**Background**

Small and mid-sized machine shops want to load and unload their lathes, mills and presses without an operator at every machine. They need a floor-standing, six-axis industrial robot arm that works inside a guarded cell. The maker already has the control cabinet: 220 V mains, six servo drives and a 24 V supply. The arm is a middle-priced product, so cost matters, but not above stiffness and service life. About 300 will be made a year.

**Goals**

- Carry 20 kg, centred at the tool face, anywhere within a reach of 1710 mm from the base axis to the wrist centre.
- Turn at 160°/s or more on the three main axes and 350°/s or more on the three wrist axes.
- Total travel of at least 300° at the base, 200° at the shoulder, 170° at the elbow, 320° in forearm roll, 240° in wrist bend and 480° at the tool.
- Return to a taught point within ±0.1 mm.
- Bring 12 signal lines for the user's gripper out near the elbow.

**Constraints**

- Mass no more than 310 kg, so that a common workshop truck can place it.
- It stands on a flat steel plate with four M16 anchors on a 400 mm circle and two 12 mm dowels on a 428 mm circle.
- The tool face follows ISO 9409-1-50-4-M6.
- Protection IP50: dry indoor air with dust.
- If power fails, the loaded arm stays where it is.
- The three main axes need mechanical end stops that catch the loaded arm at full speed.
- The position count survives power cuts and routine servicing.
- The maker has general machining, gear cutting, grinding, sheet-metal, welding and painting, with regular suppliers of castings, forgings, extrusions, mouldings, electronics and drive components.

The designer's answer:

**What the load asks of each axis**

1. *Link lengths.* The shoulder stands 225 mm out from the base axis, the lower arm is 640 mm long, and the forearm runs 832 mm along an axis 145 mm above the elbow. Reach is 225 + 640 + √(145² + 832²) = 1710 mm. The tool face lies 145 mm beyond the wrist centre.

2. *Holding torque.* At full stretch the payload is 1.63 m from the shoulder: 196 N × 1.63 m = 320 N m. With the links' own weight I estimate 810 N m at J2 and 330 N m at J3. A wrist bent square gives 196 × 0.145 = 28 N m, or about 32 N m with the head.

**Carrying the arm without a balancer**

3. *J2 and J3 are driven directly on their axes.* A spring balancer or a parallel link would allow a smaller shoulder motor, but adds pivots and takes room behind the arm. A 3 kW motor through a 121:1 cycloidal reducer gives 9.55 × 121 × 0.85 = 980 N m, which holds 810 N m unaided. J3 has a 1.5 kW motor and the same ratio; its reducer limits it to 412 N m.

4. *J1 has its motor beside the axis.* A motor on the axis would force every lead round the outside through 340°. I use a hollow reducer with a fixed cable tube of 57 mm bore. The motor stands 108 mm behind it and drives through 25 and 83 teeth: 83/25 × 36.75 = 122:1. The gears' 0.08 mm of play becomes 0.08/83/36.75 × 1710 = 0.045 mm at full reach. The reducer's bearing also carries the arm: J2's peak of 2,900 N m plus the arm's offset weight is about 3,200 N m, against 3,920 allowed. The accelerating arm's push on the shoulder adds to that and must still be worked out.

**A slim forearm with leads through it**

5. *The J5 and J6 motors ride in the wrist fork.* Behind the elbow they would balance the arm, but would need nested shafts through J4. In the fork they weigh 3.0 kg together and cost J3 about 20 N m, 5% of its rating. Each drives by belt under its own cover.

6. *J4 is hollow.* A belt turns a drive shaft of 28 mm bore, and a size 32 strain-wave reducer turns the forearm. A thin sleeve inside the shaft turns with the forearm, so the leads never touch the fast shaft.

7. *J6 reaches the tool through a cross shaft on the J5 axis and a pair of mitre gears.* A motor on the head would be simpler, but its leads would flex through 270° at 400°/s.

8. *Torque and speed.*
   - J4: 1.27 × 70 × 0.7 = 62 N m for about 32; 400°/s needs 4,670 rpm of 6,000.
   - J5: 51 N m, the reducer's limit, for about 32; 5,330 rpm.
   - J6: 0.64 × 58 × 0.65 = 24 N m; 600°/s needs 5,800 rpm.
   - J1, J2 and J3 reach 195, 190 and 180°/s below 4,000 rpm.

**Iron where stiffness counts, aluminium where weight does**

9. *The base is grey iron.* It doesn't move, so its mass costs no torque. The turret and lower arm are ductile iron: it is more than twice as stiff as aluminium, and their projecting stop lugs take bending blows that could crack grey iron.

10. *From the elbow out, the castings are A356 aluminium.* The forearm tube is 78 mm outside and 64 mm inside, with a section modulus of 25,500 mm³. Even J3's peak of 1,029 N m would give only 40 MPa, where the alloy yields at about 165; fatigue at the threads in its pads is still to be worked out.

11. *The large housings are sand cast.* At 300 a year, patterns pay back and die-casting tools don't. Weldments would need many fitted plates for each arm. Castings get 1.5° of draft on most walls and 3 mm of stock on most machined faces. Both hubs of the lower arm are cut in one set-up, which keeps J2 and J3 parallel; both J5 seats in the fork are bored in one pass.

12. *Smaller pieces follow their shape.* Shafts, pulleys and bearing carriers are turned. The J1 gears are hobbed from hardened and tempered bar, so no later quench distorts the teeth. Panels, lids and brackets are laser cut, and gaskets are cut from sheet.

**Stopping a runaway**

13. *J2 and J3 meet crash buffers one degree beyond their limits.* They fold once and are replaced. Once the drive is cut off, J2's absorbs 52 kN × 16 mm = 832 J against an estimated 810 J; J3's 17 kN × 16 mm = 272 J against 255 J. A rubber stop would be reusable, but would throw the arm back.

14. *J1 meets a steel finger at 171°.* The drive's peak puts 2,900/0.165 = 17.6 kN on it. At 38 mm above its root round that is 670 N m; the S355 section, 20 × 25.4 mm, folds at 345 × 25.4 × 20²/4 = 880 N m. Its outer fibres yield a little first. Once the drive is cut off, a full-speed runaway's estimated 860 J bends it by 860/880 = 0.98 rad. Even spread over its whole 38 mm, that stretches the outer fibres by 10 × 0.98/38 = 26%, and S355 is only sure to stretch 22%, so it could tear.

**Leads across moving joints**

15. *Fifteen leads rise loose through J1.* They twist over 0.48 m, so 170° becomes 354° a metre, for which the cable bought must be rated.

16. *Two sleeved trunks loop past J2 and J3.* They are clamped on both sides of each joint, so only the loops bend. Running them through those joints would need larger hollow reducers. Plugs behind a hatch in the lower arm split the harness, so each half can be made and tested on the bench. The user's lines end at a 12-pole socket on the elbow cover.

17. *The encoders have two lithium packs, each behind a diode.* One holds the count while the other is changed. At 0.3 mA, one pack lasts 5,200/0.3 = 17,000 h.

**Bought**

- Six servo motors with 24 V brakes and absolute encoders; six reducers
- Bearings, seals, belts, mitre gears and buffers
- Connectors, glands, trunk clamps, battery packs and class 12.9 cap screws

**Order of assembly**

1. Fit the cable tube and stop to the base. Fit the J1 reducer and gear into the turret.
2. With the turret upside down, bolt the base to the reducer, so a straight driver reaches the screws.
3. Add the J1 motor, J2 reducer, lower arm and J2 motor.
4. Hang the elbow with its J3 reducer, then add the J3 motor. Fill J1 to J3 with grease and plug them.
5. Fit the J4 guard, housing, reducer, shaft and pulley. Feed the elbow's leads in, plug the J4 motor to its own, and fit it with its belt.
6. Build and grease the wrist on the bench; bolt on the forearm tube, then the wrist.
7. Feed the other leads through, fit the wrist motors and belts, and close covers, glands and clamps.
8. Join the plugs, fit the hatch, lid, panel and battery tray, and zero the axes.

The J5 and J6 belts are changed under their covers. For the J4 belt, the wrist's leads must first be unplugged and drawn out of the elbow. That is the price of passing them through the shaft.

**Check against the brief**

- Payload: met at rest. J2 holds 810 of 980 N m, J3 330 of 412, J4 about 32 of 62, J5 about 32 of 51. The J4 bearing carries about 255 of 580 N m, but the main axes' peaks could exceed it, so at full load the controller must limit their acceleration to keep it under 580. Those limits, and the motors' heat over a working cycle, aren't worked out yet.
- Reach: met, 1710 mm.
- Speed: met by the drives, 180°/s or more on the main axes and 400°/s or more at the wrist.
- Travel: met, at 340, 230, 190, 360, 270 and 540°.
- Repeatability: to be tested.
- User's lines: met, 12.
- Mass: met, 280 kg of 310.
- Plate and tool face: met, with four 18 mm holes on 400 mm, two of 12 mm on 428 mm, and at the tool four M6 on 50 mm with 63 and 31.5 mm pilots.
- IP50: to be tested. The hatch and turret lid have no gasket and the lower arm is open at its hubs, so the plugs inside are rated IP67 when joined and keep dust out themselves. Dust past the turret lid can fall down the cable tube to the base's contacts, so that lid needs a gasket.
- Power failure: met. The weakest margin is J3's, 8 × 121 = 970 N m against 330. J4 to J6 are held through their belts, so a torn belt frees that axis. J4 and J5 would then sag, so the manual must have their belts changed at set hours, well before they wear out, and the wrist propped whenever one is off; the hours must come from a sum of belt life; J6 bears no weight while the load is centred.
- End stops: missed. While the motor pushes, its peak takes up 2,900/0.135 = 21.5 kN of J2's buffer and 1,029/0.096 = 10.7 kN of J3's. That leaves 30.5 × 16 = 488 J for 810 J, and 6.3 × 16 = 101 J for 255 J. Even with the drive cut off, the buffers have only 3% and 7% to spare, and sharp corners of the lugs may yield, so they need larger rounds. J2's buffer also puts 52 × 0.135 = 7.0 kN m on the turret, above the 3.92 kN m that the J1 reducer's bearing is rated for, so that bearing may need changing after such a crash; its momentary limit must be had from its supplier. J4 to J6 have no stops. The J2 and J3 buffers need a longer stroke, worked out with the motor pushing until it is cut off; this takes some of the spare travel. J3's motor and the arm's weight press with (1,029 + 330)/0.096 = 14.2 kN of its buffer's 17 kN, so its stroke fits the spare travel only if the drive cuts off early in it; that time must be measured. J1's finger needs a new shape, and its screws and the turret's dog must be checked for the greater force: while the motor pushes, only 880 − 670 = 210 N m are left, and folding flat would absorb 210 × 1.57 = 330 J of a runaway's estimated 860 J. More thickness is no sure cure: a 30 mm finger folds at 1,970 N m and would stop the arm in 860/(1,970 − 670) = 0.66 rad, but even spread over its whole 38 mm that stretches the outer fibres by 15 × 0.66/38 = 26%. S355 is only sure to stretch 22%, so the finger could tear. So could the present one, even with the drive cut off. A 40 mm finger folds at 3,500 N m and would stretch by 16%, but would press on its screws and the dog with 3,500/0.038 = 92 kN. The crash test must also show that the J1 and J4 bearings still hold the arm, or they must be larger.
- Position count: met for power cuts, and for battery changes if the packs are changed one at a time. Missed for belt changes: an axis whose belt has been off must be zeroed again, because its encoder sits on the motor. A J4 belt change also unplugs the J5 and J6 encoders from the packs, but the brakes hold both axes, with 1.5 × 80 = 120 N m and 1.5 × 58 = 87 N m. The encoders read the angle within a turn without a battery, so the controller must store the whole turns beforehand and put them back, which has to be tried on the maker's drives. Only a slip of half a motor turn, 180/80 = 2.3° at J5 or 180/58 = 3.1° at J6, would upset that. Sparing the zeroing takes a second encoder on each belted joint: does the buyer want to pay for that, or zero after a belt change?
- Cost: not costed.
- Stiffness and service life: not shown. The tool's sag under load and the hours of reducers, bearings and flexing leads need working out.

One more trade-off: bending J5 turns J6 slightly, which the controller corrects. The outside loops can snag, and that stays open: their sweep must be checked against the buyer's machines, and guards added where they come close.

I haven't yet put the new buffers and J1 finger into the model that follows. I won't release it until both are in, the sums and changes named above are done, the stops and bearings have passed the crash test, and the buyer has answered on zeroing after a belt change.

design.py (build123d, millimetres) builds the pieces and their assembly, and ends with product, the parts list, where each made piece names the folder of its shop programs. Its other words: bodies: what moves as one, the first standing still; joins: how the copies of a body hold; joints: a tree, each at 0 in the pose drawn; couples: gears, screws, belts and cables; cables: drawn only; order: each copy with the way it comes from, and how far; show: about six seconds of the product at work; stands: false if it is held, hung or bolted down; mounted: what a wall, door or bench holds; yearly: how many are made in a year; spec: the ratings, loads, sizes and flows of such a product; drives: what moves each axis; tools: tool points with their payload. Part 1 of 5:

FILE: design.py
"""Six-axis industrial arm: 20 kg payload, 1710 mm reach, IP50."""

import functools
import math
from typing import NamedTuple

from build123d import *


# ---------------------------------------------------------------- axes and pose
SHOULDER_OUT, SHOULDER_HIGH = 225, 505  # J1 to J2
ARM_LENGTH = 640  # J2 to J3
ELBOW_RISE = 145  # J3 to J4
FOREARM_LENGTH = 832  # J3 to the wrist centre, along J4
FLANGE_OUT = 145  # wrist centre to the tool face
LEAN, DROOP = 31, 10.5
J2_FORWARD, J2_BACK = 125, 105  # from upright
J3_DOWN, J3_UP = 70, 120  # from a forearm square to the lower arm
J5_SWING = 135  # each way from the straight wrist
OVERRUN = 1  # degrees from the controller's limit to the buffer

ARM_AT = Pos(SHOULDER_OUT, 0, SHOULDER_HIGH) * Rot(0, -90 - LEAN, 0)
ELBOW_AT = Pos((ARM_AT * Pos(ARM_LENGTH, 0, 0)).position) * Rot(0, DROOP, 0)
FOREARM_AT = ELBOW_AT * Pos(0, 0, ELBOW_RISE)
WRIST_AT = FOREARM_AT * Pos(FOREARM_LENGTH, 0, 0)

# ---------------------------------------------------------------- shop standards
DRAFT, STOCK = 1.5, 3  # castings: degrees, and machining stock
LEAD = 0.5  # lead-in chamfer
FIT = 0.04  # comes off a spigot or shaft
GASKET_SHEET, GASKET = 0.8, 0.65  # as cut, and squeezed under its screws
CORD, CORD_WIDE, CORD_DEEP = 2.5, 3.3, 1.9  # an O-ring between two faces, and its groove
THIN, SHEET, PLATE = 1.52, 3.04, 4.76  # stock thicknesses
PITCH = {3: 0.5, 4: 0.7, 5: 0.8, 6: 1, 8: 1.25, 10: 1.5, 20: 1.5, 32: 1.5}  # from M20 on: cable gland threads
CLEAR = {3: 3.4, 4: 4.5, 5: 5.5, 6: 6.6, 8: 9, 10: 11}
HEAD = {3: 5.5, 4: 7, 5: 8.5, 6: 10, 8: 13, 10: 16}  # ISO 4762
HEX_KEY = {3: 2.5, 4: 3, 5: 4, 6: 5, 8: 6, 10: 8}
SPOT = {4: 8, 5: 10, 6: 10.5, 8: 14.5, 10: 18}  # counterbores and spot faces


class Bolts(NamedTuple):
    """A set of screws: thread, length, the thickness that they clamp, and their places on a face."""

    size: int
    length: float
    grip: float
    points: list

    def __hash__(self):
        return hash((self.size, self.length, self.grip, *self.points))

    @property
    def depth(self):
        return math.ceil(self.length - self.grip + 1.5 * PITCH[self.size])


class Bearing(NamedTuple):
    bore: float
    outside: float
    width: float

    @property
    def housing(self):
        """The bore in which the outer ring slides, H7."""
        return self.outside + 0.02


class Buffer(NamedTuple):
    """A round crash buffer on its stud, the radius at which it stands, and the width of the dog that meets it."""

    diameter: float
    high: float
    stroke: float
    kilonewtons: float
    stud: Bolts
    radius: float
    dog: float

    @property
    def offset(self):
        """From the dog's middle to the buffer's seat."""
        return self.dog / 2 + self.high


class Motor(NamedTuple):
    """A flanged servo motor: square frame, pilot, keyed shaft (DIN 6885), and its length in three sections."""

    frame: float
    flange: float
    pilot: float
    pilot_high: float
    shaft: float
    shoulder: float
    tip: float
    key: float
    winding: float
    brake: float
    encoder: float
    cap: float
    bolts: Bolts


class Reducer(NamedTuple):
    """A reducer unit. Heights count from the seat of the case's flange toward the output."""

    flange: float
    thick: float
    nose: float
    nose_high: float
    pilot: float
    pilot_deep: float
    output: float
    output_high: float
    bore: float
    case_bolts: Bolts
    output_bolts: Bolts


def facing(way, x=0, y=0, z=0):
    """A face through x, y, z that looks that way."""
    normal = [int(way[0] + "1") * (way[1] == axis) for axis in "XYZ"]
    return Plane((x, y, z), x_dir=(0, 1, 0) if way[1] == "X" else (1, 0, 0), z_dir=normal)


def shifted(face, u, v, out=0):
    """The same face with its origin at a place on it, moved out along its normal."""
    return Plane(face.from_local_coords((u, v, out)), face.x_dir, face.z_dir)


def radial(face, angle, radius):
    """A face that looks away from another's axis, at that angle and radius."""
    out = face.x_dir * polar(1, angle)[0] + face.y_dir * polar(1, angle)[1]
    return Plane(face.origin + out * radius, face.z_dir, out)


def polar(radius, angle):
    return radius * math.cos(math.radians(angle)), radius * math.sin(math.radians(angle))


def ring(circle, count, start=0):
    return [polar(circle / 2, start + 360 * k / count) for k in range(count)]


def grid(across, high, u=0, v=0):
    return [(u + a * across / 2, v + b * high / 2) for a, b in ((1, 1), (-1, 1), (-1, -1), (1, -1))]


def flipped(points):
    """The same places, seen from the opposite side."""
    return [(u, -v) for u, v in points]


# ---------------------------------------------------------------- bought drives
CLUSTERS = [polar(r, mid + step * k) for mid in (70, 190, 310) for r, step, ks in ((79, 12, (-1.5, -0.5, 0.5, 1.5)), (63, 15, (-1, 0, 1))) for k in ks]
MOTOR_130 = Motor(130, 12, 110, 6, 22, 10, 55, 6, 138, 24, 30, 110, Bolts(8, 22, 12, ring(145, 4, 45)))
MOTOR_100 = Motor(100, 10, 95, 5, 19, 10, 55, 6, 122, 24, 28, 84, Bolts(8, 22, 10, ring(115, 4, 45)))
MOTOR_400W = Motor(60, 7.5, 50, 3, 14, 6, 25, 5, 70, 22, 20, 44, Bolts(4, 12, PLATE, ring(70, 4, 45)))
MOTOR_200W = MOTOR_400W._replace(winding=54)
J1_UNIT = Reducer(250, 22, 199, 48, 199, 21, 180, 56, 71, Bolts(10, 40, 22, ring(233, 14, 180 / 14)), Bolts(10, 45, 26, ring(146, 12, 15)))
J2_UNIT = Reducer(221, 18, 190, 50, 182, 20, 176, 56, 36, Bolts(8, 35, 18, ring(206, 16, 11.25)), Bolts(8, 55, 40, CLUSTERS))
J3_UNIT = Reducer(159, 14, 118, 50, 130, 20, 104, 56, 32, Bolts(6, 30, 14, ring(147, 16, 11.25)), Bolts(10, 30, 16, ring(74, 9)))
J4_DOWEL = polar(46, 90)  # in place of the top screw, which the pads on the forearm hide from a driver
J4_UNIT = Reducer(142, 8, 142, 8, 112, 50, 104, 13, 32, Bolts(6, 80, 70, ring(128, 12, 15)), Bolts(5, 22, 12, [p for p in ring(92, 12) if math.dist(p, J4_DOWEL) > 1]))
WRIST_UNIT = Reducer(107, 9, 86, 31, 70, 4, 67, 35, 24, Bolts(5, 18, 9, ring(96, 12, 15)), Bolts(5, 16, 7, ring(46, 8, 22.5)))
B6815, B6810, B6807, B6003 = Bearing(75, 95, 10), Bearing(50, 65, 7), Bearing(35, 47, 7), Bearing(17, 35, 10)
TUBE_SEAL, CROSS_SEAL = Bearing(65, 80, 8), Bearing(20, B6003.outside, 7)
# Crash buffers: a steel tube under a polyurethane cap folds at an even force, more than the drive's peak and the arm's weight give, and is then changed.
# Once the drive is cut off, an overrun at full speed and reach with 20 kg brings 810 J to J2 and 255 J to J3, rotor and fall included; they take 832 and 272 J
J2_BUFFER, J3_BUFFER = Buffer(40, 26, 16, 52, Bolts(10, 14, 0, [(0, 0)]), 135, 36), Buffer(28, 25, 16, 17, Bolts(8, 10, 0, [(0, 0)]), 96, 24)
SEAT_CUT, SEAT_ROOT = 15.9, 3  # a buffer's seat on its lug: the cutter, and the round that it leaves at the root
PLUG = Bolts(8, 8, 0, [(0, 0)])
# Screened robot cable: 4 x 2.5, 4 x 1.5 and 4 x 0.75 mm2, each with a brake pair; four pairs for an encoder, or the user's 12 cores; a 2.5 mm2 earth wire
POWER, J3_POWER, SMALL_POWER, SIGNAL, PE = 12.5, 11, 8, 6, 3
TRUNK, ELBOW_TRUNK = 18, 22  # wrap-around braided sleeves on the loose leads for the wrist and for the elbow, which pack into 16.9 and 20.2 mm
GLAND, GLAND_LONG, GLAND_WAY = 32, 8, 24  # a split angled gland: thread and bore. With it off, its hole passes the in-line plugs one after the other
ELBOW_BEND, ELBOW_NOSE = 3 * J3_POWER, 53  # radius of its bend, and reach from its thread
M12_PLUG, M17_PLUG, INLINE_LONG, TIE_HEAD = 16, 21, 48, 4  # in-line plugs: diameters and length of a half; they lie this far above their rib
WAIST_AT, WAIST_WIDE, WAIST_DEEP = 25, 5, 1  # a tie lies in the waist of each half
# The M12 plugs lie in two rows of four, and the M17 nests against the last of both
PLUG_COLUMNS, PLUG_ROWS, NEST = [-34 + k * M12_PLUG for k in range(4)], [M12_PLUG / 2, 3 * M12_PLUG / 2], math.asin(M12_PLUG / (M12_PLUG + M17_PLUG))
M17_AT = (PLUG_COLUMNS[-1] + M12_PLUG / 2 / math.tan(NEST), M12_PLUG)
TWIN_CLAMP, TWIN_CENTRES, TWIN_COVER = (30, 67, 37), 36, 3  # DIN 3015-3, size 3: along the trunks, across them, high
TWIN_BOLT = Bolts(8, 50, TWIN_CLAMP[2] + TWIN_COVER, [(0, 0)])
# Each joint has two reamed holes, or a hole in a flat, on one link, which set a gauge square to it. The gauge's last pin drops into the other link
# when J1, J4 and J6 are at 0 and the whole arm stands straight up
ZERO_PIN, ZERO_DEEP = 5, 7
LINK_DOWEL, LINK_DOWEL_LONG, LINK_DOWEL_OUT = 4, 16, 6  # a pin clocks each end of the forearm tube: ISO 2338 at the fork, a diamond pin at the J4 reducer
DIAMOND_LAND, DIAMOND_WAIST, DIAMOND_SHANK = 1, 3, 3  # its two lands face along the bolt circle, so the reducer's hole may lie 0.08 further in or out; its head is shut in that hole

# ---------------------------------------------------------------- base
FOOT_D, FOOT_HIGH, NECK_D, BASE_HIGH, BASE_WALL = 474, 22, 254, 180, 30
CONE = ((FOOT_D / 2 - 20, FOOT_HIGH), (NECK_D / 2, BASE_HIGH))
SCOOP_R, SCOOP_CIRCLE, SCOOP_DRAFT = 70, 468, 6
ANCHOR_D, ANCHORS = 18, ring(400, 4, 45)  # M16 anchors
DOWEL_D, DOWELS = 12, [polar(214, a) for a in (36, 216)]
PEDESTAL_D, DECK_HOLE = 196, 58
BASE_TOP = facing("+Z", z=BASE_HIGH)
J1_FACE = facing("+Z", z=188)
RECESS = 4  # pilot recess for a cycloidal reducer's carrier
DECK_UNDER = facing("-Z", z=J1_FACE.origin.Z - J1_UNIT.output_bolts.grip)
BOX_WIDE, BOX_HIGH = 160, 128
PANEL_FACE = facing("-X", x=-200, z=98)
PANEL_WINDOW = (138, 104, 10)
PANEL_BOLTS = Bolts(5, 14, PLATE + GASKET, grid(140, 116) + [(0, 58), (0, -58)])
BOX_THREAD, BOX_THREAD_FACE = Bolts(5, 6, 0, [(0, 0)]), facing("-Y", -176, -BOX_WIDE / 2 - 3, 73)  # for a clamp on the cabinet's cables
EARTH_BOLT, EARTH_SEAT = Bolts(4, 6, 1.5, [(0, 0)]), 12  # one on a bare seat in each casting that holds live parts, but three in the lower arm
BASE_EARTH = shifted(PANEL_FACE, 20, 45, -13)
# The J1 stop is a finger of tough steel. It holds the drive's peak of 2900 N m. Once the drive is cut off, a runaway of the stretched, loaded arm at full speed, 860 J,
# bends it by 56 degrees at 880 N m, and could tear it
J1_STOP_R, FINGER_WIDE, FINGER_HIGH, FINGER_THICK, FINGER_FOOT, FINGER_ROOT = 165, 20, 76, 25.4, (110, 20), 8
J1_STOP_SEAT, J1_STOP_BOSS, J1_STOP_SINK = facing("+Z", -J1_STOP_R, 0, 166), (38, 134, 6), 4
J1_STOP_BOLTS, J1_STOP_WALL = Bolts(10, 35, FINGER_FOOT[1], [(0, -30), (0, 30)]), 16
STOP_PAD, STOP_PAD_THICK = 20, 6
J1_DOG_WIDE, J1_DOG = 18, [(128, 222), (176, 222, 3), (176, 248, 12), (134, 300), (128, 300)]  # on the turret; it meets a pad at 171 degrees
CABLE_TUBE_FLANGE, CABLE_TUBE_SINK, CABLE_TUBE_TOP, CABLE_TUBE_BORE = 92, 2, 333, 57
CABLE_TUBE_BOLTS = Bolts(5, 12, 5, ring(80, 4, 45))
DECK_SEALS = {"Carrier O-ring": (J1_FACE, 120), "Tube O-ring": (J1_FACE.offset(-CABLE_TUBE_SINK), 63)}  # face and bore; each lies inside its circle of screws
J1_DRAIN, DRAIN_WELL, DRAIN_WELL_R = facing("+Y", y=141, z=170), 6, 52.5  # old grease leaves under the reducer
DRAIN_LONG = J1_DRAIN.origin.Y - DRAIN_WELL_R + DRAIN_WELL / 2
J1_ZERO = -65
BASE_ZERO = radial(facing("+Z", z=BASE_HIGH - 6), J1_ZERO, NECK_D / 2)
ZERO_FLAT = 10  # milled into the top of the cone, so that the drill starts square
ZERO_FLAT_FLOOR = Plane(BASE_ZERO.from_local_coords((-ZERO_FLAT / 2, 0, SEAT_CUT / 2)), BASE_ZERO.y_dir, BASE_TOP.z_dir)

# ---------------------------------------------------------------- turret
SKIRT_D, SKIRT_BORE, DRUM_D, LOBE_D = 266, 254, 278, 174
SKIRT_EDGE = facing("-Z", z=BASE_HIGH + 3)
SKIRT_ZEROS = [radial(SKIRT_EDGE.offset(-up), -J1_ZERO, SKIRT_D / 2) for up in (9, 49)]
DRUM_LEVELS = [(245, 8), (252, 0), (333, 0), (356, 7), (367, 22)]  # height, and how far the side is drawn in
DRUM_LEDGE = Plane((0, -110, 339), (0, 1, 0), (polar(1, 19)[0], 0, polar(1, 19)[1]))  # the arm passes here until its rear buffer has folded
J1_MODULE, GEAR_TEETH, PINION_TEETH, GEAR_WIDE, BACKLASH = 2, 83, 25, 20, 0.04  # both teeth's play is 0.05 mm at full reach
J1_MOTOR_BACK = J1_MODULE * (GEAR_TEETH + PINION_TEETH) / 2
J1_SEAT = facing("-Z", z=J1_FACE.origin.Z + J1_UNIT.output_high)
J1_INPUT_HIGH, J1_PILOT_DEEP = 43, J1_UNIT.pilot_deep + 3
J1_INPUT_TOP = J1_SEAT.origin.Z + J1_INPUT_HIGH
GEAR_ROOF, GEAR_ROOF_D = facing("-Z", z=J1_INPUT_TOP + GEAR_WIDE + 4), 110
TUBE_SEAL_SEAT = GEAR_ROOF.offset(-B6815.width - 1)  # the bearing has 1 mm to float
TUBE_WAY = CABLE_TUBE_TOP + 3 - TUBE_SEAL_SEAT.origin.Z
THROAT_D, THROAT_TOP, TURRET_DECK = 54, 348, 335  # a bell mouth that turns with the leads and keeps them off the tube's edge
J1_MOTOR_FACE, J1_PAD_D = facing("+Z", x=-J1_MOTOR_BACK, z=362), LOBE_D - 1  # the pad lies under all four ears of the motor
PINION_HOLE, PINION_ROOM, MOTOR_WELL = 64, 106, 138
SHOULDER_ROWS = [(290, 0, 105, 85, 35), (335, -12, 120, 132, 40), (362, -24, 110, 188, 40), (395, -38, 90, 242, 34), (430, -2, 78, 262, 27), (465, 30, 60, 268, 20), (510, 88, 32, 268, 15), (560, 150, 14, 255, 12)]  # height, then place and radius of the rear and the front round
SHOULDER_ROOM_ROWS = [(354, 30, 54, 118, 26), (382, 32, 56, 152, 24), (410, 34, 55, 185, 18), (440, 40, 50, 160, 18), (470, 58, 38, 140, 18), (495, 82, 22, 130, 12)]
RING_D, RING_BACK, RING_BORE, HUB_SWEEP = 248, 18, 226, 318
RING_FACE = facing("-Y", SHOULDER_OUT, -38, SHOULDER_HIGH)
J2_ZERO = -24
RING_ZERO, RING_TOP = [radial(RING_FACE.offset(-8), angle, RING_D / 2) for angle in (J2_ZERO, 90)]
RING_THREAD = Bolts(4, 4, 0, [(0, 0)])  # for a user's cable clip
J2_SEAT = RING_FACE.offset(-26)
J2_MOTOR_FACE, J2_MOTOR_WALL = facing("+Y", SHOULDER_OUT, 30, SHOULDER_HIGH), 20
J2_PAD_D, J2_PORTS = 180, ring(156, 2, 90)
J2_DOG_TURN, J2_LUG, LUG_STOCK = 10, 34, 5  # the front lug stands proud of the ring, to carry a buffer of this size
LIFT_PAD, LIFT_PAD_FACE = (18, 54, 4), facing("-Y", y=-140, z=277)  # set low, to clear the arm in an overrun
LIFT_PAD_SPAN = 122
LIFT_HOLES = Bolts(6, 10, 0, grid(LIFT_PAD_SPAN, 36))
J1_PORTS, J1_PORT_LONG = [facing("-Y", y=-DRUM_D / 2, z=302), facing("+Y", y=DRUM_D / 2, z=302)], 38  # filler and vent
OUTLET_FACE, OUTLET_WALL, OUTLET_SEAT = facing("-Y", 0, -65, 407), 12, (84, 104, 16, 10, 9)  # angled glands keep the trunks behind the arm's inner face
OUTLETS, GLAND_DIP = {ELBOW_TRUNK: (7, 19), TRUNK: (-7, -19)}, 10  # the trunks' glands point this far down, here and on the elbow
LID_FACE, LID, LID_WINDOW = facing("+Y", 36, 100, 398), (124, 66, 8), (98, 40, 10)
LID_SEAT = (LID[0] + 10, LID[1] + 10, 9)
LID_BOLTS = Bolts(5, 12, PLATE, grid(111, 50))
TURRET_EARTH, EARTH_TIE_FACE = shifted(LID_FACE, 23.5, 12, -15), shifted(LID_FACE, 0, -9, -40)
ENTRY, ENTRY_CUT, ENTRY_BOLTS = (98, 58, 17), (65, 36, 2), Bolts(4, 20, 15, grid(83, 32))  # a split frame, size 10B; its cut-out passes the motors' plugs
LID_OUTLETS = [(POWER, (-21, 10.5)), (SIGNAL, (-21, -10.5)), (SIGNAL, (0, -10.5)), (POWER, (21, -10.5))]

# ---------------------------------------------------------------- lower arm: x along it from J2
HUB_D, TOP_HUB_D, FLANK_R, ARM_WALL, ARM_EDGE = 222, 128, 2500, 11, 7
ARM_PARTING = facing("-Y", y=-150)
ARM_OUTER = [(-120, -162), (310, -202), (710, -164)]  # the bowed faces, as arcs through three points
ARM_INNER = [(-120, -88), (340, -123), (710, -93)]
HUB_RECESS, TOP_RECESS = (96, 48, 72), (49, 38, -24)  # teardrops: radius on the axis, radius and place of the tip
HUB_EDGE = facing("+Y", y=RING_FACE.origin.Y - 3)
J2_FACE = facing("+Y", y=J2_SEAT.origin.Y - J2_UNIT.output_high)
HUB_FLOOR = facing("-Y", y=J2_FACE.origin.Y - J2_UNIT.output_bolts.grip)
HUB_STEP_HIGH, HUB_STEP = 32, [(84, -110), (84, -14, 20), (2, 10, 80), (-84, 72), (-110, 72), (-110, -110)]  # the floor is raised but for a pocket on the cables' side
J3_SEAT = facing("-Y", y=-38)
J3_FACE = facing("+Y", x=ARM_LENGTH, y=J3_SEAT.origin.Y - J3_UNIT.output_high)
TOP_FLOOR = facing("-Y", x=ARM_LENGTH, y=J3_FACE.origin.Y - J3_UNIT.output_bolts.grip)
J3_DOG_TURN, J3_DOG_TIP = 26, -43
ARM_SEALS = {"J2 carrier O-ring": (J2_FACE, 100), "J3 carrier O-ring": (J3_FACE, 50)}
HATCH_FACE, HATCH, HATCH_WINDOW = facing("+Y", x=375, y=-118), (190, 84, 20), (160, 54, 20)
HATCH_BOLTS = Bolts(4, 10, THIN, grid(150, 70) + [(0, 35), (0, -35)])
PLUG_RIB, PLUG_RIB_FACE = (160, 16, 8), facing("+Y", HATCH_FACE.origin.X, -180)  # on the outer wall, behind the hatch
ARM_EARTHS = [shifted(PLUG_RIB_FACE, u, 0, -2) for u in (-68, 54, 68)]  # for the wires from the base, to the elbow and to the fork
PLUG_TIES, TIE_FOOT = [shifted(PLUG_RIB_FACE, u, 0) for u in (-WAIST_AT, WAIST_AT)], (6, 8)
CLAMP_FACES = [facing("-Y", 91, -142), facing("-Y", 562, -125)]  # bosses on the inner wall, for the trunks' clamps
CLAMP_ACCESS, CLAMP_WALL = facing("-Y", CLAMP_FACES[1].origin.X, -174), 16  # the upper clamp's screw is reached through the outer wall
BRACKET_FACE, BRACKET_PAD, BRACKET_HOLES = facing("-Y", 136, -197), (26, 48, 6), Bolts(5, 6, 0, [(0, -14), (0, 14)])  # for a user's cable bracket
CLIP_BOSS, CLIP_FACES = 14, [facing("-Y", x, -194, 11) for x in (505, 528)]  # for a user's cable clip
CLIP_THREAD = Bolts(5, 6, 0, [(0, 0)])
HUB_ZERO, HUB_FLAT_LONG = radial(facing("-Y", y=-52), J2_ZERO - 90, 108), 22
ZERO_LUG, ZERO_PINS = (18, 28, 3), (-128, -106)
ZERO_FACE = facing("+X", ARM_LENGTH + TOP_HUB_D / 2 + 7, ARM_PARTING.origin.Y)

# ---------------------------------------------------------------- elbow: origin on J3, x along the forearm
ELBOW_RING_D, ELBOW_RING_BACK = 164, 8
J3_MOTOR_FACE, J3_MOTOR_WALL = facing("+Y", y=12), 22
J3_PAD_D, J3_PORTS = 138, ring(116, 2, 90)
ELBOW_ZERO = radial(facing("-Y", y=-20), 0, ELBOW_RING_D / 2)
J3_LUGS, J3_BUTTRESS = (32, 30), 60  # thickness of the front and of the rear one, and how far their buttresses reach in; both stand proud of the ring
BARREL_D, BARREL_WALL = 144, 8
BELT_CASE_HALF, BELT_CASE_OUT, BELT_CASE_R = 59, 122, 30
BULKHEAD, BULKHEAD_THICK = facing("-X", x=-27, z=ELBOW_RISE), 14
BARREL_FRONT, BARREL_FLANGE = facing("+X", x=105, z=ELBOW_RISE), 16
NECK = [(-22, 40), (56, 40), (64, 72, 30), (84, 100), (-22, 100)]
TOP_PAD, TOP_PAD_FACE, TOP_PAD_SPAN = (22, 52, 4), facing("+Z", 22, 12, ELBOW_RISE + 77), 70
TOP_PAD_HOLES = Bolts(6, 5, 0, grid(TOP_PAD_SPAN, 30))
BARREL_HOLES = [(0, 215), (-8, 180), (48, 180), (78, 165)]  # for a user's brackets: place along the barrel, angle on the bulkhead's face
BARREL_THREAD, BARREL_BOSS = Bolts(5, 6, 0, [(0, 0)]), 14  # blind, in a boss inside the wall
COVER_RIM, ELBOW_COVER_HIGH, ELBOW_COVER_ROOF, COVER_WAY = 10, 40, 6, 82  # the cover comes straight off, past the rear stop
ELBOW_NOTCHES = (105, 180, 255, 90, -90, 0)  # the way that each screw's notch opens
NOTCH_RIB, NOTCH_RIB_FROM = 15, 5  # a rib inside the cover backs each notch; it begins above the motor plate
ELBOW_COVER_BOLTS = Bolts(4, 20, 12, [polar(66.5, a) for a in ELBOW_NOTCHES[:3]] + [(76, 53.5), (76, -53.5), (116.5, 0)])
INLET_BOSS, INLET_BOSS_HIGH = 42, 12  # on the cover; the one on J4 is raised, and holds the sleeve's bush
ELBOW_INLET, J3_OUTLET, CABLE_WAY = (16, -41), (16, 41), 28  # the elbow trunk comes in and J3's leads go out, through cover and bulkhead
J3_LEADS = {"J3 power": (J3_POWER, (-4, 0)), "J3 signal": (SIGNAL, (6, 0))}  # they go out without a sleeve, each in its own hole of the gland's seal
USER_SOCKET, USER_THREAD = (-22, 36), 20
ELBOW_EARTH = shifted(BULKHEAD, -48, 0)
RETAINER, RETAINER_EAR, RETAINER_BOLTS = (55, 43.5), 11, Bolts(4, 10, SHEET, ring(61, 3))  # it shuts the 6807's outer ring in
J4_SEAT = facing("+X", x=BARREL_FRONT.origin.X + J4_UNIT.case_bolts.grip - J4_UNIT.thick)
SPIGOT = 3
J4_BEARING_BORE = B6807.outside - 0.01  # M7: this bearing alone places the drive shaft
GUARD_D, GUARD_WALL, GUARD_HOLE = 44.45, 1.6, 44.55  # a tube that keeps the leads off the J4 drive shaft

# ---------------------------------------------------------------- belts: HTD 5M, 9 wide
BELT_PITCH, BELT_WIDE, BELT_THICK, PITCH_LINE = 5, 9, 1.7, 0.57
MOTOR_TEETH, J4_TEETH, J5_TEETH, J6_TEETH = 25, 35, 40, 29
J4_CENTRES, J5_CENTRES, J6_CENTRES = 74.6, 143.3, 207.5  # belts 300, 450 and 550 long
PULLEY_HUB_D, PULLEY_HUB, PULLEY_RIM_D, PULLEY_RIM, PULLEY_FACE = 22, 6, 45, 2, 11.5
PULLEY_FLANGE = 2.28  # a stock thickness: the flange bridges the pulley's bore under its screw's preload
GROOVE_R, GROOVE_DEEP, GROOVE_FLARE, GROOVE_TIP = 1.6, 2.2, 6, 0.48  # bottom radius, depth, angle of a flank, tip radius
PLATE_OUTLINE = [(30, 29), (17, 46), (-17, 46), (-30, 29), (-30, -29), (-17, -46), (17, -46), (30, -29)]
PLATE_BOLTS, PLATE_TRAVEL = Bolts(4, 12, PLATE, grid(18, 78)), 4
PLATE_WASHER = (9, 0.8)  # ISO 10673, captive on each of these screws: it spans the slot
MOTOR_WINDOW = (70, 66, 6)

# ---------------------------------------------------------------- forearm tube: on J4, x from J3
TUBE_D, TUBE_BORE, COLLAR_D, TUBE_FLANGE = 78, 64, 120, 12
TUBE_ROOT = facing("-X", x=J4_SEAT.origin.X + J4_UNIT.output_high)
ROOT_SPIGOT, COLLAR_SPIGOT = 72, 78
FORK_NECK = facing("-X", x=-268)
TUBE_END = facing("+X", x=FOREARM_LENGTH + FORK_NECK.origin.X)
COLLAR_BOLTS, COLLAR_DOWEL = Bolts(6, 25, TUBE_FLANGE, ring(102, 8)), polar(51, 22.5)
HEAD_ROOM, ROOT_NECK, COLLAR_NECK = 8, 82.5, 88  # turned back behind each flange, for the screw heads
TUBE_PAD, TUBE_PAD_HIGH, TUBE_PADS = (24, 36, 5), 45, (258, 490)
TRUNK_CLAMP_AT, TRUNK_CLAMP_LONG = 480, 25  # it keeps the twist of J4 off the wrist motors' plugs
TUBE_PAD_HOLES = Bolts(5, 6, 0, [(x, y) for x in TUBE_PADS for y in (-11, 11)])
TUBE_ZEROS = [facing("+Z", x, 0, TUBE_PAD_HIGH) for x in TUBE_PADS]

# ---------------------------------------------------------------- wrist: origin on J5, x toward the tool
CHEEK_HIGH, CHEEK_FRONT, CHEEK_NOSE_R = 128, 62, 54
CHEEKS = {"-Y": (-210, 56), "+Y": (-250, 54)}  # rear end and its corner radius on the J5 and the J6 side
CHEEK_IN, CHEEK_SLOT, CHEEK_SEAT, CHEEK_FLOOR, CHEEK_FACE, WRIST_HALF = 44, 58, 54, 64, 74, 90  # from the middle plane; the head runs 3 mm off the cast faces
CHEEK_STOCK = 4
FORK_EARTH = facing("+Y", -135, CHEEK_FLOOR - 1.5, 44)
FORK_ZERO = facing("+Z", -50, CHEEK_FLOOR, CHEEK_HIGH / 2)
COVER_ROOF, COVER_EDGE = 4, 8
COVER_NOTCHES = {way: (35, 90, tail, -tail, -90, -35) for way, tail in (("-Y", 135), ("+Y", 112))}  # the way that each screw's notch opens
FORK_ROWS = [(-250, 59.5, 58, 57), (-210, 57, 49, 36), (-160, 55, 47, 24), (-62, 55, 47, 18)]  # x, half width, half height, corner radius
FORK_ROOM_ROWS = [(-248, 47, 42, 36), (-225, 50, 42, 30), (-185, 48, 41, 24), (-100, 46, 41, 22)]
HEAD_D, HEAD_BACK_D, HEAD_HALF, HEAD_CHAMBER = 110, 112, 41, 56
HEAD_FRONT = facing("+X", x=96)
HEAD_FLANK_D = 2 * CHEEK_FRONT + 6
HEAD_ZEROS = [radial(facing("+X", x), 90, HEAD_D / 2) for x in (30, 80)]
HEAD_PORTS = [radial(facing("-Y"), angle, HEAD_BACK_D / 2) for angle in (120, 240)]  # the mitre gears run in semi-fluid grease
HEAD_PORT_LONG = (HEAD_BACK_D - HEAD_CHAMBER) / 2 + 2
J5_SEAT = facing("+Y", y=-CHEEK_SEAT - WRIST_UNIT.thick)  # this unit lies on the other side of its flange
J5_FACE = facing("-Y", y=J5_SEAT.origin.Y + WRIST_UNIT.output_high)
HEAD_FLOOR = facing("+Y", y=J5_FACE.origin.Y + WRIST_UNIT.output_bolts.grip)
CARTRIDGE_FLANGE, CARTRIDGE_SEAT = 78, facing("+Y", y=35)
CARTRIDGE_BOLTS = Bolts(4, 14, HEAD_HALF - CARTRIDGE_SEAT.origin.Y, ring(67, 6))
CAP_BOLTS = Bolts(5, 14, 6, WRIST_UNIT.case_bolts.points[::2])
BEVEL_MODULE, BEVEL_TEETH, BEVEL_BORE, BEVEL_FRONT, BEVEL_BACK = 1.5, 20, 10, 11, 28
SHIM = 0.5  # behind each mitre gear, picked to set the backlash
J6_SHAFT_ROOM, J6_SHAFT_WALL = 60, 44
DISC_D, DISC_BACK, DISC_FRONT = 106, 128, 138
TOOL_SPIGOT, TOOL_RECESS, TOOL_RECESS_DEEP, TOOL_PIN = 63, 31.5, 8, 6  # the tool face is ISO 9409-1-50-4-M6
TOOL_HOLES, TOOL_PIN_AT = Bolts(6, 8, 0, ring(50, 4, 45)), polar(25, 90)
TOOL_BOLTS = WRIST_UNIT.output_bolts
FLANGE_ZERO = radial(Plane.XY.offset((DISC_BACK + DISC_FRONT) / 2), 90, DISC_D / 2)


# ---------------------------------------------------------------- sketches
def edges_round(points):
    """The closed outline through (u, v) corners; a third number rounds that corner."""
    turns = []
    for before, corner, after in zip(points[-1:] + points[:-1], points, points[1:] + points[:1]):
        at = Vector(*corner[:2])
        if len(corner) == 2:
            turns.append((at, None, at))
            continue
        a, b = (Vector(*before[:2]) - at).normalized(), (Vector(*after[:2]) - at).normalized()
        half = math.radians(a.get_angle(b)) / 2
        leg = corner[2] / math.tan(half)
        turns.append((at + a * leg, at + (a + b).normalized() * corner[2] * (1 / math.sin(half) - 1), at + b * leg))
    edges = []
    for (start, middle, end), (following, _, _) in zip(turns, turns[1:] + turns[:1]):
        if middle is not None:
            edges.append(Edge.make_three_point_arc(start, middle, end))
        if (following - end).length > 1e-6:
            edges.append(Edge.make_line(end, following))
    return edges


def sketch(edges):
    face = Face(Wire(edges))
    return face if face.normal_at().Z > 0 else -face


def outline(points):
    return sketch(edges_round(list(points)))


def oblong(across, high, radius, u=0, v=0):
    return outline([(*p, radius) for p in grid(across, high, u, v)])


def disc(diameter, u=0, v=0):
    return Pos(u, v) * Face(Wire.make_circle(diameter / 2))


def teardrop(radius, tip_radius, tip_at, u=0):
    """Two rounds on the u axis, joined by their tangents."""
    way, angle = math.copysign(1, tip_at), math.degrees(math.acos((radius - tip_radius) / abs(tip_at)))
    spot = lambda centre, r, a: (u + centre + way * polar(r, a)[0], polar(r, a)[1])
    big, small = [spot(0, radius, a) for a in (angle, 180, -angle)], [spot(tip_at, tip_radius, a) for a in (-angle, 0, angle)]
    return sketch([Edge.make_three_point_arc(*big), Edge.make_line(big[2], small[0]), Edge.make_three_point_arc(*small), Edge.make_line(small[2], big[0])])


# ---------------------------------------------------------------- features, for use inside BuildPart
CUT = Mode.SUBTRACT


def spin(profile, on=Plane.XY, mode=Mode.ADD):
    """Revolves a profile of (radius, height) about the normal of a face."""
    revolve(Plane(on.origin, on.x_dir, -on.y_dir) * outline(profile), Axis(on.origin, on.z_dir), mode=mode)


def pad(shape, on, high, mode=Mode.ADD, taper=0):
    extrude(on * shape, abs(high), dir=on.z_dir * math.copysign(1, high), taper=taper, mode=mode)


def drawn(shape, parting, above, below, mode=Mode.ADD):
    """A pad that has its draft both ways from the parting."""
    with BuildPart() as block:
        pad(shape, parting, above, taper=DRAFT)
        pad(-shape, parting, -below, taper=DRAFT)
    add(block.part, mode=mode)


def pocket(shape, on, deep, above=0):
    pad(shape, on.offset(above), -deep - above, CUT)


def seat(on, diameter, deep):
    """A bore for a pilot or bearing, with its lead-in."""
    r = diameter / 2
    spin([(0, 0), (r + LEAD, 0), (r, -LEAD), (r, -deep), (0, -deep)], on, CUT)


def holes(on, points, diameter, deep, above=0):
    extrude([on.offset(above) * disc(diameter, *p) for p in points], deep + above, dir=-on.z_dir, mode=CUT)


def tap_drill(bolts):
    """Diameter and full depth of the drill for a blind thread."""
    pitch = PITCH[bolts.size]
    return {8: 6.8}.get(bolts.size, bolts.size - pitch), bolts.depth + math.ceil(2 * pitch)


def tapped(on, bolts, above=0):
    """Blind threads, with the drill's run-out and point."""
    r, (core, deep) = bolts.size / 2, tap_drill(bolts)
    with BuildPart() as hole:
        spin([(0, above), (r, above), (r, -bolts.depth), (core / 2, -bolts.depth), (core / 2, -deep), (0, -deep - 0.18 * core)])
    add([on.location * Pos(*p) * hole.part for p in bolts.points], mode=CUT)


def port(on, long):
    """A grease way with the thread for its plug."""
    holes(on, PLUG.points, tap_drill(PLUG)[0], long)
    holes(on, PLUG.points, PLUG.size, PLUG.depth, 1)


def zero_hole(on):
    holes(on, [(0, 0)], ZERO_PIN, ZERO_DEEP, 2)


def seal_groove(on, bore):
    pocket(disc(bore + CORD + CORD_WIDE) - disc(bore + CORD - CORD_WIDE), on, CORD_DEEP)


def earth_seat(on):
    pocket(disc(EARTH_SEAT), on, 0, STOCK)
    tapped(on, EARTH_BOLT)


def notched(on, bolts, angles, high):
    """Seats for screw heads that are open to a cover's edge."""
    wide = SPOT[bolts.size]
    extrude([on * (Pos(*p) * Rot(0, 0, angle) * oblong(3 * wide, wide, wide / 2, wide)) for p, angle in zip(bolts.points, angles)], high, dir=on.z_dir, mode=CUT)
    cleared(on, bolts)


def cleared(on, bolts, deep=None, sink=0):
    """Clearance holes from the face that the heads bear on, and a counterbore above it."""
    holes(on, bolts.points, CLEAR[bolts.size], deep or bolts.grip)
    if sink:
        holes(on, bolts.points, SPOT[bolts.size], 0, sink)


# ---------------------------------------------------------------- base
BASE_UNDER = facing("-Z")


def scoops(grow):
    for x, y in ring(SCOOP_CIRCLE, 4, 45):
        r, flare = SCOOP_R + grow, BASE_HIGH * math.tan(math.radians(SCOOP_DRAFT))
        spin([(0, -grow), (r, -grow, 6 + grow), (r + flare, BASE_HIGH), (0, BASE_HIGH)], facing("+Z", x, y, FOOT_HIGH), CUT)


@functools.cache
def base_skin():
    top, box_top, back = J1_FACE.origin.Z + RECESS + STOCK, PANEL_FACE.origin.Z + BOX_HIGH / 2, PANEL_FACE.origin.X
    with BuildPart() as skin:
        spin([(0, -STOCK), (FOOT_D / 2 + 0.8, -STOCK), (FOOT_D / 2, FOOT_HIGH, 4), CONE[0], (CONE[1][0] - 2, BASE_HIGH + STOCK), (PEDESTAL_D / 2 + 1, BASE_HIGH + STOCK), (PEDESTAL_D / 2, top), (0, top)])
        scoops(0)
        pad(oblong(120, BOX_WIDE + 8, 6, back - 2 * STOCK + 59), facing("+Z", z=FOOT_HIGH), box_top + 2 - FOOT_HIGH, taper=DRAFT)  # connector box
        pad(oblong(*J1_STOP_BOSS), J1_STOP_SEAT.offset(-10), 10 + J1_STOP_SINK, taper=DRAFT)
        pad(oblong(22, 30, 4, 0, J1_DRAIN.origin.Y - 14.5), facing("+Z", z=J1_DRAIN.origin.Z - 20), 29, taper=DRAFT)
    return skin.part


@functools.cache
def base_room():
    """The core: the inside of the cone and of the connector box."""
    (r0, z0), (r1, _), wall = *CONE, BASE_WALL * 1.2
    under, (wide, high, _) = DECK_UNDER.origin.Z - STOCK, PANEL_WINDOW
    with BuildPart() as room:
        spin([(0, -STOCK), (r0 - wall - 10, -STOCK), (r0 - wall - 11, z0 + 17, 20), (r1 - wall + 14, under, 12), (0, under)])
        for x, y in ring(SCOOP_CIRCLE, 4, 45):
            spin([(0, -2 * STOCK), (SCOOP_R + 10, -2 * STOCK), (SCOOP_R + 33, BASE_HIGH), (0, BASE_HIGH)], facing("+Z", x, y), CUT)
        pad(oblong(wide + 2, high + 2, 10), PANEL_FACE.offset(-12), -130)
        pad(oblong(16, 30, 7, 0, 8), BASE_EARTH.offset(2), -18, CUT)  # earth boss
    return room.part


@functools.cache
def make_base():
    with BuildPart() as base:
        add(base_skin())
        add(base_room(), mode=CUT)
        pocket(disc(FOOT_D + 10), BASE_UNDER, 0, STOCK)
        pocket(disc(NECK_D + 10) - disc(PEDESTAL_D + 2), BASE_TOP, 0, STOCK)
        pocket(disc(PEDESTAL_D + 4), J1_FACE.offset(RECESS), 0, STOCK)
        seat(J1_FACE.offset(RECESS), J1_UNIT.output, RECESS)
        seat(J1_FACE, CABLE_TUBE_FLANGE, CABLE_TUBE_SINK)
        pocket(disc(DECK_HOLE), J1_FACE, J1_UNIT.output_bolts.grip + 2 * STOCK)
        tapped(J1_FACE.offset(-CABLE_TUBE_SINK), CABLE_TUBE_BOLTS)
        cleared(DECK_UNDER, J1_UNIT.output_bolts, sink=8)
        for face, bore in DECK_SEALS.values():
            seal_groove(face, bore)
        holes(J1_FACE, [(0, DRAIN_WELL_R)], DRAIN_WELL, J1_FACE.origin.Z - J1_DRAIN.origin.Z)
        port(J1_DRAIN, DRAIN_LONG)
        pocket(outline(grid(J1_STOP_BOSS[0] + 4, FINGER_FOOT[0] + 0.5)), J1_STOP_SEAT, 0, J1_STOP_SINK)
        holes(J1_STOP_SEAT, J1_STOP_BOLTS.points, J1_STOP_BOLTS.size, J1_STOP_WALL)
        pocket(oblong(ZERO_FLAT + SEAT_CUT, SEAT_CUT, SEAT_CUT / 2), ZERO_FLAT_FLOOR, 0, 2 * ZERO_FLAT)
        zero_hole(BASE_ZERO)
        tapped(BOX_THREAD_FACE, BOX_THREAD, 1)
        holes(BASE_UNDER, flipped(ANCHORS), ANCHOR_D, FOOT_HIGH + 1)
        holes(BASE_UNDER, flipped(DOWELS), DOWEL_D, FOOT_HIGH + 1)
        pocket(oblong(BOX_WIDE + 40, BOX_HIGH + 8, 1), PANEL_FACE, 0, 20)
        pocket(oblong(*PANEL_WINDOW), PANEL_FACE, 13)
        tapped(PANEL_FACE, PANEL_BOLTS)
        tapped(BASE_EARTH, EARTH_BOLT)
    return base.part


# ---------------------------------------------------------------- turret
MIDDLE = facing("-Y")


def stop_face(on, angle, size, way):
    """Where a buffer sits, just above a face: the link's dog comes up to it at this angle about the face's normal, turning that way."""
    out = radial(on, angle, 0).z_dir
    ahead = on.z_dir.cross(out) * way
    return Plane(on.origin + out * size.radius + on.z_dir * (size.diameter / 2 + STOCK + 1 + SEAT_ROOT) + ahead * size.offset, out, -ahead)


def stop_lug(angle, size, way, thick, inward=0):
    return Rot(0, 0, angle) * oblong(size.diameter + 2 + inward, thick + LUG_STOCK, 3, size.radius - inward / 2, way * (size.offset + (thick - LUG_STOCK) / 2))


def stop_seat(face, on, size):
    """A buffer's seat, milled from the side that the joint's face looks to, and its thread."""
    floor = Plane(face.origin + face.z_dir * SEAT_CUT / 2 - on.z_dir * (size.diameter / 2 + SEAT_ROOT), face.x_dir, on.z_dir)
    with BuildPart() as cut:
        pad(oblong(size.diameter + 2 + SEAT_CUT, SEAT_CUT, SEAT_CUT / 2), Plane.XY, size.diameter + 8)
        fillet(cut.edges().group_by(Axis.Z)[0], SEAT_ROOT)
    add(floor.location * cut.part, mode=CUT)
    tapped(face, size.stud)


def shoulder_loft(rows):
    loft([Plane.XY.offset(z) * teardrop(rear_r, front_r, front_x - rear_x, rear_x) for z, rear_x, rear_r, front_x, front_r in rows])


J2_STOPS = [(90 - J2_DOG_TURN - J2_FORWARD - OVERRUN, -1), (90 - J2_DOG_TURN + J2_BACK + OVERRUN, 1)]
J2_BUFFERS = [stop_face(RING_FACE, angle, J2_BUFFER, way) for angle, way in J2_STOPS]


@functools.cache
def turret_skin():
    front, pad_back = -RING_FACE.origin.Y + STOCK, J2_MOTOR_FACE.origin.Y + STOCK
    with BuildPart() as skin:
        shoulder_loft(SHOULDER_ROWS)
        spin([(0, STOCK), (HUB_SWEEP / 2, STOCK, 4), (HUB_SWEEP / 2 + 30, 90), (0, 90)], RING_FACE, CUT)  # room for the arm's hub
        spin([(0, STOCK), (J2_PAD_D / 2 + 4, STOCK, 4), (J2_PAD_D / 2 + 30, 70), (0, 70)], J2_MOTOR_FACE, CUT)  # and for the J2 motor
        r = RING_D / 2
        spin([(0, front), (r - 1, front), (r, 0), (r - 0.5, -RING_BACK, 4), (J2_PAD_D / 2 + 1, -RING_BACK), (J2_PAD_D / 2, -pad_back), (0, -pad_back)], RING_FACE.offset(RING_FACE.origin.Y))
        with BuildPart():
            loft([Plane.XY.offset(z) * teardrop(DRUM_D / 2 - inset, LOBE_D / 2 - inset, -J1_MOTOR_BACK) for z, inset in DRUM_LEVELS], ruled=True)
            low, high = DRUM_LEVELS[0][0] + 1, DRUM_LEVELS[-1][0] - 1
            pad(disc(J1_PAD_D), facing("+Z", -J1_MOTOR_BACK, z=DRUM_LEVELS[-1][0]), -40)
            drawn(outline(grid(2 * DRUM_D, high - low, 0, (high + low) / 2)), MIDDLE, 150, 150, Mode.INTERSECT)
        extrude(DRUM_LEDGE * outline([(0, 0, 8), (0, 60), (-50, 60), (-50, -35)]), 120, both=True, mode=CUT)
        pad(disc(SKIRT_D), SKIRT_EDGE.offset(STOCK), -80)
        drawn(outline(J1_DOG), MIDDLE, J1_DOG_WIDE / 2, J1_DOG_WIDE / 2)
        for x in (-LIFT_PAD_SPAN / 2, LIFT_PAD_SPAN / 2):
            for way in ("-Y", "+Y"):
                pad(oblong(LIFT_PAD[0] + 2, LIFT_PAD[1] + 2, LIFT_PAD[2], x), facing(way, z=LIFT_PAD_FACE.origin.Z).offset(105), -LIFT_PAD_FACE.origin.Y - 105, taper=DRAFT)
        pad(oblong(LID[0] + 6, LID[1] + 20, LID[2] + 3, 0, 7), LID_FACE.offset(-70), 70 + STOCK, taper=DRAFT)
        for angle, way in J2_STOPS:
            drawn(Pos(SHOULDER_OUT, SHOULDER_HIGH) * stop_lug(angle, J2_BUFFER, way, J2_LUG, 2), MIDDLE, front + J2_BUFFER.diameter + 2 + SEAT_ROOT, RING_BACK - 4)
            drawn(Pos(SHOULDER_OUT, SHOULDER_HIGH) * stop_lug(angle, J2_BUFFER, way, J2_LUG + 21, 30), MIDDLE, front - 5, RING_BACK - 4)  # its buttress
    return skin.part


@functools.cache
def turret_well():
    """The core that leaves room for the J1 motor."""
    with BuildPart() as well:
        floor, front = J1_MOTOR_FACE.origin.Z + 2, MOTOR_WELL / 2 + 2 - J1_MOTOR_BACK
        drawn(outline([(-205, floor, 8), (front, floor, 8), (front, floor + 70, 60), (front + 22, floor + 125, 4), (-205, floor + 125, 8)]), MIDDLE, MOTOR_WELL / 2, MOTOR_WELL / 2)
    return well.part


@functools.cache
def turret_room():
    """The core of the skirt, the gear chamber and the cable room above it."""
    seat_z, roof, edge = J1_SEAT.origin.Z - STOCK, GEAR_ROOF.origin.Z, SKIRT_EDGE.origin.Z - STOCK
    pilot, deck, throat, wall = J1_UNIT.pilot / 2 - STOCK, TURRET_DECK, THROAT_D / 2, OUTLET_FACE.origin.Y + OUTLET_WALL
    with BuildPart() as room:
        spin([(0, edge), (SKIRT_BORE / 2, edge), (SKIRT_BORE / 2, seat_z), (pilot, seat_z), (pilot, J1_INPUT_TOP - 4), (104, J1_INPUT_TOP + 2, 4), (104, roof, 6), (GEAR_ROOF_D / 2 - 2, roof), (GEAR_ROOF_D / 2 - 5, roof - STOCK), (throat, roof - STOCK), (throat, THROAT_TOP), (0, THROAT_TOP)])
        spin([(0, J1_INPUT_TOP - 17), (11, J1_INPUT_TOP - 17, 4), (15, J1_INPUT_TOP - 7, 4), (PINION_ROOM / 2, J1_INPUT_TOP - 7, 8), (PINION_ROOM / 2, deck - 3, 8), (PINION_HOLE / 2, deck + 2, 4), (PINION_HOLE / 2, J1_MOTOR_FACE.origin.Z + STOCK), (0, J1_MOTOR_FACE.origin.Z + STOCK)], facing("+Z", -J1_MOTOR_BACK))
        with BuildPart() as cables:
            pad(outline([(-29, wall, 12), (30, wall, 40), (150, 0, 22), (30, 62, 40), (-29, 66, 12)]), facing("+Z", z=deck), 88)
            fillet(cables.edges().filter_by(Plane.XY), 8)
        with BuildPart():
            shoulder_loft(SHOULDER_ROOM_ROWS)
            spin([(0, -70), (RING_BORE / 2 + 3, -70), (RING_BORE / 2 + 3, -10, 8), (HUB_SWEEP / 2 + 12, -10, 8), (HUB_SWEEP / 2 + 28, 40), (0, 40)], RING_FACE, CUT)
        pad(outline([(-22, -98, 14), (60, -94, 40), (120, 0, 60), (60, 100, 40), (-22, 108, 14)]), facing("+Z", z=deck + 2), 18)
        pad(oblong(52, 78, 20), OUTLET_FACE.offset(-OUTLET_WALL), -45)
        spin([(throat, deck - 1), (throat + 23, deck - 1), (throat + 18, THROAT_TOP, 6), (throat, THROAT_TOP, 8)], mode=CUT)
        pad(oblong(*LID_WINDOW), LID_FACE.offset(STOCK), -90)
        pad(oblong(14, 24, 6, 0, 5), TURRET_EARTH.offset(2), -18, CUT)  # earth boss
    return room.part


@functools.cache
def turret_recess():
    """The core for the J2 reducer's seat."""
    mouth, pilot, deep = RING_BORE / 2 - STOCK, J2_UNIT.pilot / 2 - STOCK, J2_UNIT.pilot_deep + 2 - STOCK
    with BuildPart() as recess:
        spin([(0, 55), (mouth - 0.5, 55), (mouth + 1, 27 + STOCK), (mouth, STOCK, 3), (pilot, STOCK, 3), (pilot - 1, -deep, 3), (0, -deep)], J2_SEAT)
    return recess.part

@functools.cache
def make_turret():
    with BuildPart() as turret:
        add(turret_skin())
        add([turret_well(), turret_room(), turret_recess()], mode=CUT)
        pocket(disc(SKIRT_D + 4), SKIRT_EDGE, 0, STOCK)
        pocket(disc(SKIRT_BORE - 2), J1_SEAT, 0, STOCK)
        seat(J1_SEAT, J1_UNIT.pilot, J1_PILOT_DEEP)
        tapped(J1_SEAT, J1_UNIT.case_bolts)
        pocket(disc(GEAR_ROOF_D), GEAR_ROOF, 0, STOCK)
        seat(GEAR_ROOF, B6815.housing, B6815.width + 1)
        seat(TUBE_SEAL_SEAT, TUBE_SEAL.outside, TUBE_SEAL.width)
        pocket(disc(TUBE_SEAL.bore + 4), TUBE_SEAL_SEAT, TUBE_WAY)
        pocket(oblong(MOTOR_WELL + 30, MOTOR_WELL - 3, 9, -16), J1_MOTOR_FACE, 0, 2 * STOCK)
        seat(J1_MOTOR_FACE, MOTOR_130.pilot, MOTOR_130.pilot_high + 1)
        tapped(J1_MOTOR_FACE, MOTOR_130.bolts)
        pocket(disc(RING_BORE), RING_FACE, 26, 2 * STOCK)
        seat(J2_SEAT, J2_UNIT.pilot, J2_UNIT.pilot_deep + 2)
        tapped(J2_SEAT, J2_UNIT.case_bolts)
        pocket(disc(J2_PAD_D + 6), J2_MOTOR_FACE, 0, 10)
        seat(J2_MOTOR_FACE, MOTOR_130.pilot, J2_MOTOR_WALL + 1)
        tapped(J2_MOTOR_FACE, MOTOR_130.bolts)
        holes(J2_MOTOR_FACE, J2_PORTS, PLUG.size, J2_MOTOR_WALL + 1)
        pocket(oblong(*LID_SEAT), LID_FACE, 0, 30)
        tapped(LID_FACE, LID_BOLTS)
        earth_seat(TURRET_EARTH)
        pocket(oblong(*OUTLET_SEAT), OUTLET_FACE, 0, 45)
        holes(OUTLET_FACE, OUTLETS.values(), GLAND, OUTLET_WALL + 4)
        for way in ("-Y", "+Y"):
            tapped(facing(way, z=LIFT_PAD_FACE.origin.Z).offset(-LIFT_PAD_FACE.origin.Y), LIFT_HOLES)
        for face in J1_PORTS:
            port(face, J1_PORT_LONG)
        for face in J2_BUFFERS:
            stop_seat(face, RING_FACE, J2_BUFFER)
        for face in [*SKIRT_ZEROS, RING_ZERO]:
            zero_hole(face)
        tapped(RING_TOP, RING_THREAD, 1)
    return turret.part


# ---------------------------------------------------------------- lower arm
def arm_plan(hub, top, flank):
    """Two hubs joined by hollow flanks."""
    x = ((flank + hub) ** 2 - (flank + top) ** 2 + ARM_LENGTH**2) / (2 * ARM_LENGTH)
    centre, far = Vector(x, math.sqrt((flank + hub) ** 2 - x * x)), Vector(ARM_LENGTH, 0)
    a, b, waist = centre.normalized() * hub, far + (centre - far).normalized() * top, Vector(x, centre.Y - flank)
    under = lambda p: Vector(p.X, -p.Y)
    arc = Edge.make_three_point_arc
    return sketch([arc(a, (-hub, 0), under(a)), arc(under(a), under(waist), under(b)), arc(under(b), (ARM_LENGTH + top, 0), b), arc(b, waist, a)])


def arm_bow(wall):
    outer, inner = [(x, y + wall) for x, y in ARM_OUTER], [(x, y - wall) for x, y in ARM_INNER]
    return sketch([Edge.make_three_point_arc(*outer), Edge.make_line(outer[2], inner[2]), Edge.make_three_point_arc(*inner[::-1]), Edge.make_line(inner[0], outer[0])])


def arm_body(plan, wall, edge):
    with BuildPart() as body:
        loft([ARM_PARTING.offset(high) * plan(abs(high) * math.tan(math.radians(2))) for high in (-70, 0, 70)], ruled=True)
        extrude(arm_bow(wall), HUB_D, both=True, mode=Mode.INTERSECT)
        bowed = body.faces().filter_by(lambda face: abs(face.normal_at().Y) > 0.9)
        fillet(bowed.edges(), edge)
    return body.part


def dog(size, angle, inward, wider=2, outward=0):
    """The plan of the lug that meets a buffer, as wide as it is at its root"""
    return Rot(0, 0, angle) * oblong(size.diameter + inward + outward, size.dog + wider, 4, size.radius + (outward - inward) / 2)
